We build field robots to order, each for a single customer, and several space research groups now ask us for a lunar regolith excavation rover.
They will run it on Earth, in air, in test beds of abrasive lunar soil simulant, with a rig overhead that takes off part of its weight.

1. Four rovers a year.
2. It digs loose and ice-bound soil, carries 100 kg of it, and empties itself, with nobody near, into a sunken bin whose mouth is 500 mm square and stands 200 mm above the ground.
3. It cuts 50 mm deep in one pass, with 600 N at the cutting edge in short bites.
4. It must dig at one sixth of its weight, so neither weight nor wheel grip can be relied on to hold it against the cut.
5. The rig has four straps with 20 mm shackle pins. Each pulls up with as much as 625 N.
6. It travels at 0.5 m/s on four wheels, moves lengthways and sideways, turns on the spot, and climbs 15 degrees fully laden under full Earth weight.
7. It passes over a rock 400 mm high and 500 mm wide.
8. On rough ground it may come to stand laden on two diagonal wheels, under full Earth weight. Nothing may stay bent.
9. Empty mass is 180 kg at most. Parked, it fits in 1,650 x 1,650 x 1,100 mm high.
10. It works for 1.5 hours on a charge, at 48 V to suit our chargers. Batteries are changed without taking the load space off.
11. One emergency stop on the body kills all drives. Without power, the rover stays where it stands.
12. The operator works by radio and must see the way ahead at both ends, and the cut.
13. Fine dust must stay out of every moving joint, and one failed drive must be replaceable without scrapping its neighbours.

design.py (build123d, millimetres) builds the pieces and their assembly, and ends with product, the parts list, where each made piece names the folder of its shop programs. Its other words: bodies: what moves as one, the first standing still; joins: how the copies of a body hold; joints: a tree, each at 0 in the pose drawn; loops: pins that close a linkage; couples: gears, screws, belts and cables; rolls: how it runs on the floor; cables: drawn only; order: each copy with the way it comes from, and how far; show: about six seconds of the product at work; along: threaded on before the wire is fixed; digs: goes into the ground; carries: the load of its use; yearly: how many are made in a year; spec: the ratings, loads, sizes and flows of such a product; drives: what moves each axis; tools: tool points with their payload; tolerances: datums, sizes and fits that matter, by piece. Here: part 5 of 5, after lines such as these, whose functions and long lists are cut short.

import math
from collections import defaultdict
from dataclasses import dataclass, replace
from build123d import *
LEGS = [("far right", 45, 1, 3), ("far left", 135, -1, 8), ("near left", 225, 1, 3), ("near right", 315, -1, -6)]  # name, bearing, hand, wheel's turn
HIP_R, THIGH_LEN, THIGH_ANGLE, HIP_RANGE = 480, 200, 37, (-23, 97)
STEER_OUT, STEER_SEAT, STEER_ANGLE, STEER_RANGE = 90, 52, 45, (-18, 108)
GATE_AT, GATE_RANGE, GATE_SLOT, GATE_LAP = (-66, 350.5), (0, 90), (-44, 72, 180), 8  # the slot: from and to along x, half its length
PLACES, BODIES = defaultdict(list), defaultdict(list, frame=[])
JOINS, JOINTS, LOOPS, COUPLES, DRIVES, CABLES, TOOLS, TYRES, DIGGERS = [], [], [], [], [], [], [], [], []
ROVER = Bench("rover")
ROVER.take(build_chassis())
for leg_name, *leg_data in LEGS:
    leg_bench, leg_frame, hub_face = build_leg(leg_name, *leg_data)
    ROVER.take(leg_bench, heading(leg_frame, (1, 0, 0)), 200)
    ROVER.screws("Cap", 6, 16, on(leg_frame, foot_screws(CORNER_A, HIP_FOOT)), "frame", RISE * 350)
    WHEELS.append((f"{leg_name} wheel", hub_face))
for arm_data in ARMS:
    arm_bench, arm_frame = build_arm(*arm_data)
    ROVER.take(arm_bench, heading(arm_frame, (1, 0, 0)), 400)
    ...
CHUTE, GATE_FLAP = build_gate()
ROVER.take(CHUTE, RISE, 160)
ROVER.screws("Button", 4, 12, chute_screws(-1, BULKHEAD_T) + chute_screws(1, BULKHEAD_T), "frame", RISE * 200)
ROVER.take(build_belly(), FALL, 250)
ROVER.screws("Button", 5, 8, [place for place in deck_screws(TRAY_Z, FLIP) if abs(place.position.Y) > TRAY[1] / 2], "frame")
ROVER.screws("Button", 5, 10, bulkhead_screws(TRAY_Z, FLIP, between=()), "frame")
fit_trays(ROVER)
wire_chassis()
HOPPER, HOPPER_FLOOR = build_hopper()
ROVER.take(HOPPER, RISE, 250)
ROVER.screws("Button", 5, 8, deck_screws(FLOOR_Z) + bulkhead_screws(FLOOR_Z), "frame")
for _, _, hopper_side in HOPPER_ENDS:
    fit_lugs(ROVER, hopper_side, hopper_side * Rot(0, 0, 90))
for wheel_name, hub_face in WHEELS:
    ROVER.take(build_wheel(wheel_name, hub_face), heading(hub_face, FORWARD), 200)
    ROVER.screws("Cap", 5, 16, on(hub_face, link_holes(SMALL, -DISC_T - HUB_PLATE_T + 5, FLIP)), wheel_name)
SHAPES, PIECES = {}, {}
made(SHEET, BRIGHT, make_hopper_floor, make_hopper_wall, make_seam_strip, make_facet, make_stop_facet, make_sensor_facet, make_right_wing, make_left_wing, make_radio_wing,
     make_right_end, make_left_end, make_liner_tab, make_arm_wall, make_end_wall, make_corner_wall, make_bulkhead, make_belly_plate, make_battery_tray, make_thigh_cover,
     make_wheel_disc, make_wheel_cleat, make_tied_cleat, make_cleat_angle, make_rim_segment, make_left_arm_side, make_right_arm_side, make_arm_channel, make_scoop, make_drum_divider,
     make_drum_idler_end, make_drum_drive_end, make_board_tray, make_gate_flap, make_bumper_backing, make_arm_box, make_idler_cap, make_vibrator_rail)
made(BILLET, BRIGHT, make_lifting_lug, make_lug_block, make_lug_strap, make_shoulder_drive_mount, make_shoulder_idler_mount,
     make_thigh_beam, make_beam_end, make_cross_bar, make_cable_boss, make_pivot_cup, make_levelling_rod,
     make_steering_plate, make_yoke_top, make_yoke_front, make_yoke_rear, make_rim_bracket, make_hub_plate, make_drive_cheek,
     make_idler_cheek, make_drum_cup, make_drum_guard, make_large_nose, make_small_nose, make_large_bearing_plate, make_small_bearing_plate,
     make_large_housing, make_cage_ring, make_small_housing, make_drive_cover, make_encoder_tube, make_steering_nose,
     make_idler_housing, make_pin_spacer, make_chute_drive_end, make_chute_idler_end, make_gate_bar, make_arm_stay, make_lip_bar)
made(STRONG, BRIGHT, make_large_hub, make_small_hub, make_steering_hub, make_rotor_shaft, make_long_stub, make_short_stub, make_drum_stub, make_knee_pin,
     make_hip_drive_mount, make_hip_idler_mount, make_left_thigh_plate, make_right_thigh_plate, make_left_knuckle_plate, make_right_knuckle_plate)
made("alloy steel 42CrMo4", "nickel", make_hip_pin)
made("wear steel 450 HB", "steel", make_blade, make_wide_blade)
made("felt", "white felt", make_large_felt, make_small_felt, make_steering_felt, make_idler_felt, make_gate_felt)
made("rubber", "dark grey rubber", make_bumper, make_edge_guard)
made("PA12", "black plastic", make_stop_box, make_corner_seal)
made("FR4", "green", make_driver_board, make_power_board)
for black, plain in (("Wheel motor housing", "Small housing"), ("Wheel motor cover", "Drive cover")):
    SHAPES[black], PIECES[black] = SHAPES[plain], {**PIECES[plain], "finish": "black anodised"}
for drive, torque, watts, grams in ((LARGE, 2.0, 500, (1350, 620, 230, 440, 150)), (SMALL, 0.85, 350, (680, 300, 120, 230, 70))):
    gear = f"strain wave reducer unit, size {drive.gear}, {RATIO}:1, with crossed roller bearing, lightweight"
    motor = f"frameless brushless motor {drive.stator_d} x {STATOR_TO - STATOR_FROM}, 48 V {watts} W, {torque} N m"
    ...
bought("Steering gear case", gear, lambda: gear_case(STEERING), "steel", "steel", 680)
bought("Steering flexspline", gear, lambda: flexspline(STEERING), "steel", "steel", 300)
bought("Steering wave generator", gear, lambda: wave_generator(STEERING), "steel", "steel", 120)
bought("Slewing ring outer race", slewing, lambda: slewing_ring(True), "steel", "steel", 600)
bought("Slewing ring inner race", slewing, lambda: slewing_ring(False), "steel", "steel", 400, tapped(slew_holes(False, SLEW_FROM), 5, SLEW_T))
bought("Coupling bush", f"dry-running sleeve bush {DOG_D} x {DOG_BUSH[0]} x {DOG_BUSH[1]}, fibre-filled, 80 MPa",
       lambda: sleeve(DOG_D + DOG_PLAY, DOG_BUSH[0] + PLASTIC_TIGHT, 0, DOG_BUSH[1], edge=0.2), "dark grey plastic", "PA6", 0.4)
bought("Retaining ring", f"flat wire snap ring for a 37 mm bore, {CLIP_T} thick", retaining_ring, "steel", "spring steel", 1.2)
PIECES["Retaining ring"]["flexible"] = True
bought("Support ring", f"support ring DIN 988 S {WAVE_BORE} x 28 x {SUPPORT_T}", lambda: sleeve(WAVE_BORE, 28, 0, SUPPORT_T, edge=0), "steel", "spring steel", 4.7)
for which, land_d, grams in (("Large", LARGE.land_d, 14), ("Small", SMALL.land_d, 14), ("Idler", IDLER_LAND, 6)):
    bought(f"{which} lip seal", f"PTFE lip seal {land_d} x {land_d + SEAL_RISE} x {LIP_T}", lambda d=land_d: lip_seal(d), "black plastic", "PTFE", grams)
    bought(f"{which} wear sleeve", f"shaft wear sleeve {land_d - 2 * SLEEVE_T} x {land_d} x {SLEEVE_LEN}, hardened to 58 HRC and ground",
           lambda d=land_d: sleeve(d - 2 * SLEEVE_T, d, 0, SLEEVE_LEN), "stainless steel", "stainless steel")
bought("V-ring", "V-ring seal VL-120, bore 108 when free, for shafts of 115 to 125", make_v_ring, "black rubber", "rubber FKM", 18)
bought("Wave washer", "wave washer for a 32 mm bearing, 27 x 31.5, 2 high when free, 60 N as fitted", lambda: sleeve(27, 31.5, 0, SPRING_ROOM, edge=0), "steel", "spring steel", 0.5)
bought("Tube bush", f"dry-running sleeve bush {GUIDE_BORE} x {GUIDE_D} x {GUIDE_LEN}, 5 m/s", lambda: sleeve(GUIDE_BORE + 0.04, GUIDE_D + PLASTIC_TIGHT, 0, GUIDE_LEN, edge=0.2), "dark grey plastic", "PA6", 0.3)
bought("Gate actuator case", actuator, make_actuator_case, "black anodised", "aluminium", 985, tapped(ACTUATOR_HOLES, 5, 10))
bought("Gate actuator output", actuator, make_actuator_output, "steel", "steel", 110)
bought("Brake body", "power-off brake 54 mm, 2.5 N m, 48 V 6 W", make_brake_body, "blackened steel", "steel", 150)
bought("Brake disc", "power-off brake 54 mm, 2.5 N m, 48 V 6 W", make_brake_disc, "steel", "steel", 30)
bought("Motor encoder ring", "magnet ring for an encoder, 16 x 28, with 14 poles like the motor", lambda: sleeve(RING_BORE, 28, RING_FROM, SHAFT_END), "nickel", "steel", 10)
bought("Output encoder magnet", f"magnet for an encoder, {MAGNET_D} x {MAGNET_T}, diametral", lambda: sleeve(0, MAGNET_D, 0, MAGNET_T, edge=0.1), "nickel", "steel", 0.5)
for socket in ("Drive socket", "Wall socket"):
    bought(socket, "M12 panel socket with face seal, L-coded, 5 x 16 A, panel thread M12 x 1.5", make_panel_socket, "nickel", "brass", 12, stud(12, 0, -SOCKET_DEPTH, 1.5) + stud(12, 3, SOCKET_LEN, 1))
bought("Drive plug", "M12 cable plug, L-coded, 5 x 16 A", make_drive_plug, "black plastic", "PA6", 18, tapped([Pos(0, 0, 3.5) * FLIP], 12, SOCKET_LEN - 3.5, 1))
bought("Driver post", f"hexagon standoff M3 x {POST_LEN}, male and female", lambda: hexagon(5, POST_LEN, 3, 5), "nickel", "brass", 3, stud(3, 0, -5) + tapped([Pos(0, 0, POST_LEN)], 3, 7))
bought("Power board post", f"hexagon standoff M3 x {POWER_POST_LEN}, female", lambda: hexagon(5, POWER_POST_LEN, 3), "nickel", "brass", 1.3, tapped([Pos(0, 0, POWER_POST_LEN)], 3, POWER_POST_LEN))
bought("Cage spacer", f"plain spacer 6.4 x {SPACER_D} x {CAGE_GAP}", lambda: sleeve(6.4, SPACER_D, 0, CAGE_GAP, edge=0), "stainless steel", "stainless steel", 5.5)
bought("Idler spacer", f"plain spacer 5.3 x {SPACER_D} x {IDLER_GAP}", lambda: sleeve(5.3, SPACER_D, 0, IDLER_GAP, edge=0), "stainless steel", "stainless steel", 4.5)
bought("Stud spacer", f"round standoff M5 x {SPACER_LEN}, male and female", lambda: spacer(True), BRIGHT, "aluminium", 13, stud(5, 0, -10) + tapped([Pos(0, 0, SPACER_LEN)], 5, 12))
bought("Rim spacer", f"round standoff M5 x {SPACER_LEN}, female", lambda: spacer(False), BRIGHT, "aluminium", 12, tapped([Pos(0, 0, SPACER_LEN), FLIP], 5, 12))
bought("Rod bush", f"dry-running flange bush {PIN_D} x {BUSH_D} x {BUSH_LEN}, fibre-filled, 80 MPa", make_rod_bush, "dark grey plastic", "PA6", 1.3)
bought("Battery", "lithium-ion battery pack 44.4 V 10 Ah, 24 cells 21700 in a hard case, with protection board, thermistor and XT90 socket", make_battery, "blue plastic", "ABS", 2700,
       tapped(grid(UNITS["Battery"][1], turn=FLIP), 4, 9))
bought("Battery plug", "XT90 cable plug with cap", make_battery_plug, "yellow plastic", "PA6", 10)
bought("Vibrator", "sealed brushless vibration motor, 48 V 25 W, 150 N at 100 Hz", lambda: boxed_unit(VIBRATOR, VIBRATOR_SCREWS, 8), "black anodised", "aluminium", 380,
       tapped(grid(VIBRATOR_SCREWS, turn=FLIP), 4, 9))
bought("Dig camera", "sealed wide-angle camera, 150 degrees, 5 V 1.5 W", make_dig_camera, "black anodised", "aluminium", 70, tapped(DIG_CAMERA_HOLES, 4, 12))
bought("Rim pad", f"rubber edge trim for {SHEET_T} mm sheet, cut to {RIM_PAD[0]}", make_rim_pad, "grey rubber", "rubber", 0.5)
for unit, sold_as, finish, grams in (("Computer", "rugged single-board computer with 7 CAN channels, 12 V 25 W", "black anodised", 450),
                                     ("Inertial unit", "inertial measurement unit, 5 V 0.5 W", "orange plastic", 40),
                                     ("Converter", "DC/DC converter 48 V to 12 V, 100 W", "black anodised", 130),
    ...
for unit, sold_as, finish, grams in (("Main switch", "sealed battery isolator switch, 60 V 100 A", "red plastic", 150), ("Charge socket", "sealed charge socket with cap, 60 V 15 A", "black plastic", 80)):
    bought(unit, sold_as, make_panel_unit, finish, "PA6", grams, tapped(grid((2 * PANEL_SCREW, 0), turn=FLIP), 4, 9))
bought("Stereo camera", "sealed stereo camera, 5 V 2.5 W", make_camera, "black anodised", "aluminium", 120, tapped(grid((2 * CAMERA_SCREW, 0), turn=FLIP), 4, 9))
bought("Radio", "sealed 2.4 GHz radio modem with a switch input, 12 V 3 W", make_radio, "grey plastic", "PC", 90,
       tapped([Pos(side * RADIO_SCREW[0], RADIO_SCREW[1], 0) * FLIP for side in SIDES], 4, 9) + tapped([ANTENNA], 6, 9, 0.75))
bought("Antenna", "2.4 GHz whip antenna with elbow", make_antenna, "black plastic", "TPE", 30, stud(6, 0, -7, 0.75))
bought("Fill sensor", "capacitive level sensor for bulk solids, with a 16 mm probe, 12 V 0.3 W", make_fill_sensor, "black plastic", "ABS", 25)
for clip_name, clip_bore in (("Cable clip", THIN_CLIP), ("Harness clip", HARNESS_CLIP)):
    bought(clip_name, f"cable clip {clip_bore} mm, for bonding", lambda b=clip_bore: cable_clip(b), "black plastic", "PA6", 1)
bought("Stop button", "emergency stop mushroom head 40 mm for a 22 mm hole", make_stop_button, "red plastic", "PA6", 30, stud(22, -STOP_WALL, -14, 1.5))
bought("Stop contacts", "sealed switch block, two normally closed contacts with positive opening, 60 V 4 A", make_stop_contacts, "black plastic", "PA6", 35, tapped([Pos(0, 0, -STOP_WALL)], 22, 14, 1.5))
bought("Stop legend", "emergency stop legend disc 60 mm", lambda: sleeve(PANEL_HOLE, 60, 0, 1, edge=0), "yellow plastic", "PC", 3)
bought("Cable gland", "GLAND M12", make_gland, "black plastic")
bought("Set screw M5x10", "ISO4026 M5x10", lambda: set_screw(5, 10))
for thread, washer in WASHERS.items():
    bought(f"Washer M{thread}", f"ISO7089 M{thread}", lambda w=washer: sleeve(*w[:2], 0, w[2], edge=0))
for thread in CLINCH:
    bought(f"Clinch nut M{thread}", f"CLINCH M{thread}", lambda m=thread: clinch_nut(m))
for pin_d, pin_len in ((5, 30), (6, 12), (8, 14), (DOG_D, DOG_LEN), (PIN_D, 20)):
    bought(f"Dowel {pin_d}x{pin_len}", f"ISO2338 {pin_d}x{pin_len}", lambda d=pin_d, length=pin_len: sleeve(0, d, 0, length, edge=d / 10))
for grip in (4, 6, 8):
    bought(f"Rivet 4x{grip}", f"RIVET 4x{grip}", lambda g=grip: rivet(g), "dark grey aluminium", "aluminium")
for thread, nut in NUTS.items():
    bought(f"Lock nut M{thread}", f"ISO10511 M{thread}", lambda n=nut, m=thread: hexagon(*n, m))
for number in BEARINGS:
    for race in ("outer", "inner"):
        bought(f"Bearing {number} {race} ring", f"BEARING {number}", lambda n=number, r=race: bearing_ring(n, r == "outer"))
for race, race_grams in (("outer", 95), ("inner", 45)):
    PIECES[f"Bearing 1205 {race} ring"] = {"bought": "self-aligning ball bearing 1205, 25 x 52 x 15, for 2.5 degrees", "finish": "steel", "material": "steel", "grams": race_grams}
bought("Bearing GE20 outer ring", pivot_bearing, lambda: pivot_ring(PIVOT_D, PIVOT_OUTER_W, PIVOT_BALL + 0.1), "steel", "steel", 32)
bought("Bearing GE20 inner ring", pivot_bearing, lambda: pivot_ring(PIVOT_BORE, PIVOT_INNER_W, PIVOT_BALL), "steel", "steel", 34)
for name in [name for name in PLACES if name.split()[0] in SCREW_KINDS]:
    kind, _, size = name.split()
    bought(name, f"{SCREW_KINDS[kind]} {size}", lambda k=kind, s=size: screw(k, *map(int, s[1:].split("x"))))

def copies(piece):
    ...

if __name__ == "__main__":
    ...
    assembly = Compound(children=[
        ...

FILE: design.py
        *copies("Large stator"),  # Large stator
        *copies("Large rotor"),  # Large rotor
        *copies("Small gear case"),  # Small gear case
        *copies("Small flexspline"),  # Small flexspline
        *copies("Small wave generator"),  # Small wave generator
        *copies("Small stator"),  # Small stator
        *copies("Small rotor"),  # Small rotor
        *copies("Steering gear case"),  # Steering gear case
        *copies("Steering flexspline"),  # Steering flexspline
        *copies("Steering wave generator"),  # Steering wave generator
        *copies("Large lip seal"),  # Large lip seal
        *copies("Large wear sleeve"),  # Large wear sleeve
        *copies("Small lip seal"),  # Small lip seal
        *copies("Small wear sleeve"),  # Small wear sleeve
        *copies("Idler lip seal"),  # Idler lip seal
        *copies("Idler wear sleeve"),  # Idler wear sleeve
        *copies("V-ring"),  # V-ring
        *copies("Wave washer"),  # Wave washer
        *copies("Tube bush"),  # Tube bush
        *copies("Gate actuator case"),  # Gate actuator case
        *copies("Gate actuator output"),  # Gate actuator output
        *copies("Brake body"),  # Brake body
        *copies("Brake disc"),  # Brake disc
        *copies("Motor encoder ring"),  # Motor encoder ring
        *copies("Output encoder magnet"),  # Output encoder magnet
        *copies("Drive socket"),  # Drive socket
        *copies("Wall socket"),  # Wall socket
        *copies("Drive plug"),  # Drive plug
        *copies("Driver post"),  # Driver post
        *copies("Power board post"),  # Power board post
        *copies("Cage spacer"),  # Cage spacer
        *copies("Idler spacer"),  # Idler spacer
        *copies("Stud spacer"),  # Stud spacer
        *copies("Rim spacer"),  # Rim spacer
        *copies("Rod bush"),  # Rod bush
        *copies("Battery"),  # Battery
        *copies("Computer"),  # Computer
        *copies("Inertial unit"),  # Inertial unit
        *copies("Converter"),  # Converter
        *copies("Contactor"),  # Contactor
        *copies("Braking resistor"),  # Braking resistor
        *copies("Main fuse"),  # Main fuse
        *copies("Main switch"),  # Main switch
        *copies("Charge socket"),  # Charge socket
        *copies("Stereo camera"),  # Stereo camera
        *copies("Radio"),  # Radio
        *copies("Antenna"),  # Antenna
        *copies("Fill sensor"),  # Fill sensor
        *copies("Cable clip"),  # Cable clip
        *copies("Harness clip"),  # Harness clip
        *copies("Stop button"),  # Stop button
        *copies("Stop contacts"),  # Stop contacts
        *copies("Stop legend"),  # Stop legend
        *copies("Cable gland"),  # Cable gland
        *copies("Set screw M5x10"),  # Set screw M5x10
        *copies("Washer M5"),  # Washer M5
        *copies("Clinch nut M5"),  # Clinch nut M5
        *copies("Dowel 5x30"),  # Dowel 5x30
        *copies("Dowel 6x12"),  # Dowel 6x12
        *copies("Dowel 8x14"),  # Dowel 8x14
        *copies("Dowel 16x20"),  # Dowel 16x20
        *copies("Rivet 4x4"),  # Rivet 4x4
        *copies("Rivet 4x6"),  # Rivet 4x6
        *copies("Rivet 4x8"),  # Rivet 4x8
        *copies("Lock nut M4"),  # Lock nut M4
        *copies("Lock nut M5"),  # Lock nut M5
        *copies("Lock nut M6"),  # Lock nut M6
        *copies("Bearing GE20 outer ring"),  # Bearing GE20 outer ring
        *copies("Bearing GE20 inner ring"),  # Bearing GE20 inner ring
        *copies("Bearing 6805 outer ring"),  # Bearing 6805 outer ring
        *copies("Bearing 6805 inner ring"),  # Bearing 6805 inner ring
        *copies("Bearing 6804 outer ring"),  # Bearing 6804 outer ring
        *copies("Bearing 6804 inner ring"),  # Bearing 6804 inner ring
        *copies("Button screw M4x12"),  # Button screw M4x12
        *copies("Cap screw M6x40"),  # Cap screw M6x40
        *copies("Cap screw M8x20"),  # Cap screw M8x20
        *copies("Cap screw M3x16"),  # Cap screw M3x16
        *copies("Cap screw M3x6"),  # Cap screw M3x6
        *copies("Cap screw M5x12"),  # Cap screw M5x12
        *copies("Cap screw M5x20"),  # Cap screw M5x20
        *copies("Cap screw M8x25"),  # Cap screw M8x25
        *copies("Countersunk screw M5x20"),  # Countersunk screw M5x20
        *copies("Countersunk screw M5x16"),  # Countersunk screw M5x16
        *copies("Cap screw M5x30"),  # Cap screw M5x30
        *copies("Cap screw M5x16"),  # Cap screw M5x16
        *copies("Countersunk screw M6x16"),  # Countersunk screw M6x16
        *copies("Countersunk screw M8x25"),  # Countersunk screw M8x25
        *copies("Button screw M4x6"),  # Button screw M4x6
        *copies("Cap screw M6x16"),  # Cap screw M6x16
        *copies("Cap screw M6x55"),  # Cap screw M6x55
        *copies("Cap screw M5x14"),  # Cap screw M5x14
        *copies("Cap screw M5x25"),  # Cap screw M5x25
        *copies("Countersunk screw M4x12"),  # Countersunk screw M4x12
        *copies("Button screw M4x10"),  # Button screw M4x10
        *copies("Button screw M5x8"),  # Button screw M5x8
        *copies("Button screw M5x10"),  # Button screw M5x10
        *copies("Button screw M3x6"),  # Button screw M3x6
        *copies("Button screw M5x12"),  # Button screw M5x12
        *copies("Button screw M4x8"),  # Button screw M4x8
        *copies("Cap screw M6x65"),  # Cap screw M6x65
        *copies("Retaining ring"),  # Retaining ring
        *copies("Support ring"),  # Support ring
        *copies("Dowel 8x20"),  # Dowel 8x20
        *copies("Cap screw M5x40"),  # Cap screw M5x40
        *copies("Slewing ring outer race"),  # Slewing ring outer race
        *copies("Slewing ring inner race"),  # Slewing ring inner race
        *copies("Steering felt"),  # Steering felt
        *copies("Steering hub"),  # Steering hub
        *copies("Coupling bush"),  # Coupling bush
        *copies("Countersunk screw M5x18"),  # Countersunk screw M5x18
        *copies("Arm box"),  # Arm box
        *copies("Arm stay"),  # Arm stay
        *copies("Lip bar"),  # Lip bar
        *copies("Countersunk screw M4x10"),  # Countersunk screw M4x10
        *copies("Button screw M5x40"),  # Button screw M5x40
        *copies("Bearing 1205 outer ring"),  # Bearing 1205 outer ring
        *copies("Bearing 1205 inner ring"),  # Bearing 1205 inner ring
        *copies("Idler cap"),  # Idler cap
        *copies("Washer M6"),  # Washer M6
        *copies("Cap screw M6x20"),  # Cap screw M6x20
        *copies("Edge guard"),  # Edge guard
        *copies("Battery plug"),  # Battery plug
        *copies("Vibrator rail"),  # Vibrator rail
        *copies("Vibrator"),  # Vibrator
        *copies("Button screw M4x14"),  # Button screw M4x14
        *copies("Rim pad"),  # Rim pad
        *copies("Dig camera"),  # Dig camera
        *copies("Button screw M4x35"),  # Button screw M4x35
    ])

product = {
    "name": "Lunar regolith excavation rover",
    "yearly": 4,
    "pieces": PIECES,
    "bodies": dict(BODIES),
    # Screws go in with threadlocker, through bolts have lock nuts, and the seams of hopper, decks and trays get sealant; neither compound is drawn
    "joins": JOINS,
    "tolerances": {"together": [["Left arm side", "Idler cheek"], ["Right arm side", "Drive cheek"]]},  # bolted up in a jig, reamed through both for their dowels, and kept as pairs
    "joints": JOINTS,
    "loops": LOOPS,
    "couples": COUPLES,
    "drives": DRIVES,
    "tools": TOOLS,
    "rolls": {"along": [1, 0, 0], "wheels": TYRES},
    "digs": DIGGERS,
    "carries": [{"on": [HOPPER_FLOOR], "newtons": 1000}, {"on": [GATE_FLAP], "newtons": 200}],  # to unload, the hips tilt each end up in turn by 20 degrees while its vibrator runs
    # Rails: 48 V nominal (two 44.4 V 10 Ah packs, fitted and charged as a pair, a 50 A fuse each, main switch); 48 V 80 A for the motors, behind the contactor;
    # 48 V 2.5 A on the stop line (3 A fuse); 48 V 0.2 A in the coil loop (1 A fuse); 12 V 8 A from the converter. The charge lead has a 15 A fuse at the packs.
    # Each of the 16 drives and the gate's actuator has its own 15 A fuse and plug on the power board, and one cable with 2 x 1.5 mm2, CAN and the stop line.
    # Each driver board feeds its own motor (three phases, 32 A crest; a large drive takes 31 A at peak torque) and brake (48 V, 0.13 A), and reads both encoders.
    # It draws 15 A at most (a hip 5 A, a wheel 9 A, a shoulder 13 A at rated torque and speed, and its peak torque up to half speed); the computer keeps the sum under 80 A.
    # The stop button has two contacts. One feeds the stop line, the only supply of brakes and gate drivers. The other feeds the coil loop, the only supply of the contactor's coil
    # and the precharge, which enters no drive cable. The computer stays on and reads both; it won't start if they differ, or if the bus is live before the precharge.
    # With the button reset and the contactor open, the motors are dead and the computer can release one brake at a time.
    # Above 55 V a chopper on the power board turns the motors' return into the braking resistor, 445 W. The computer reads the chopper and drops the contactor if it sticks;
    # so does the resistor's thermostat, which lies in the coil loop. Its thermal fuse is the last resort.
    # Both vibrators, 48 V 0.5 A each, have a plug on the power board, behind one 3 A fuse and a switch that the computer closes.
    # Each limb, and the gate, is a CAN bus of its own at 250 kbit/s, terminated in its two farthest nodes.
    # A cable of several cores is drawn as one, and those on the power board without the slack that lets its tray down
    # The computer feeds and reads all four cameras, the inertial unit and the radio, whose switch input reads the fill sensor.
    "cables": CABLES,
    "order": ROVER.steps,
    "show": [
        {"move": {"roll": 300}, "seconds": 0.9},
        {"move": {"near drum": 360, "far drum": 360, **{f"{name} hip": HIP_RANGE[0] for name, *_ in LEGS}}, "seconds": 1.4},
        {"move": {"near shoulder": -146, "far shoulder": -60, **{f"{name} hip": 0 for name, *_ in LEGS}}, "seconds": 1.3},
        {"move": {"near drum": 0}, "seconds": 0.8},
        {"move": {"near shoulder": -60, **{f"{name} steering": -hand * STEER_ANGLE for name, _, hand, _ in LEGS}}, "seconds": 0.9},
        {"move": {f"{name} steering": 0 for name, *_ in LEGS}, "seconds": 0.6},
        {"move": {"roll": 900}, "seconds": 0.9},
        {"move": {"gate": GATE_RANGE[1]}, "seconds": 0.7},
    ],
    "spec": {"grams": 140000, "volts": 48, "watts": 482, "run_hours": 1.5,
             "loads": [{"joint": "near left hip", "newton_metres": 236}, {"joint": "near shoulder", "newton_metres": 236}, {"joint": "near drum", "newton_metres": 93},
                       {"on": "Lifting lug-1", "newtons": 625, "way": [0, 0, 1]}]},
}
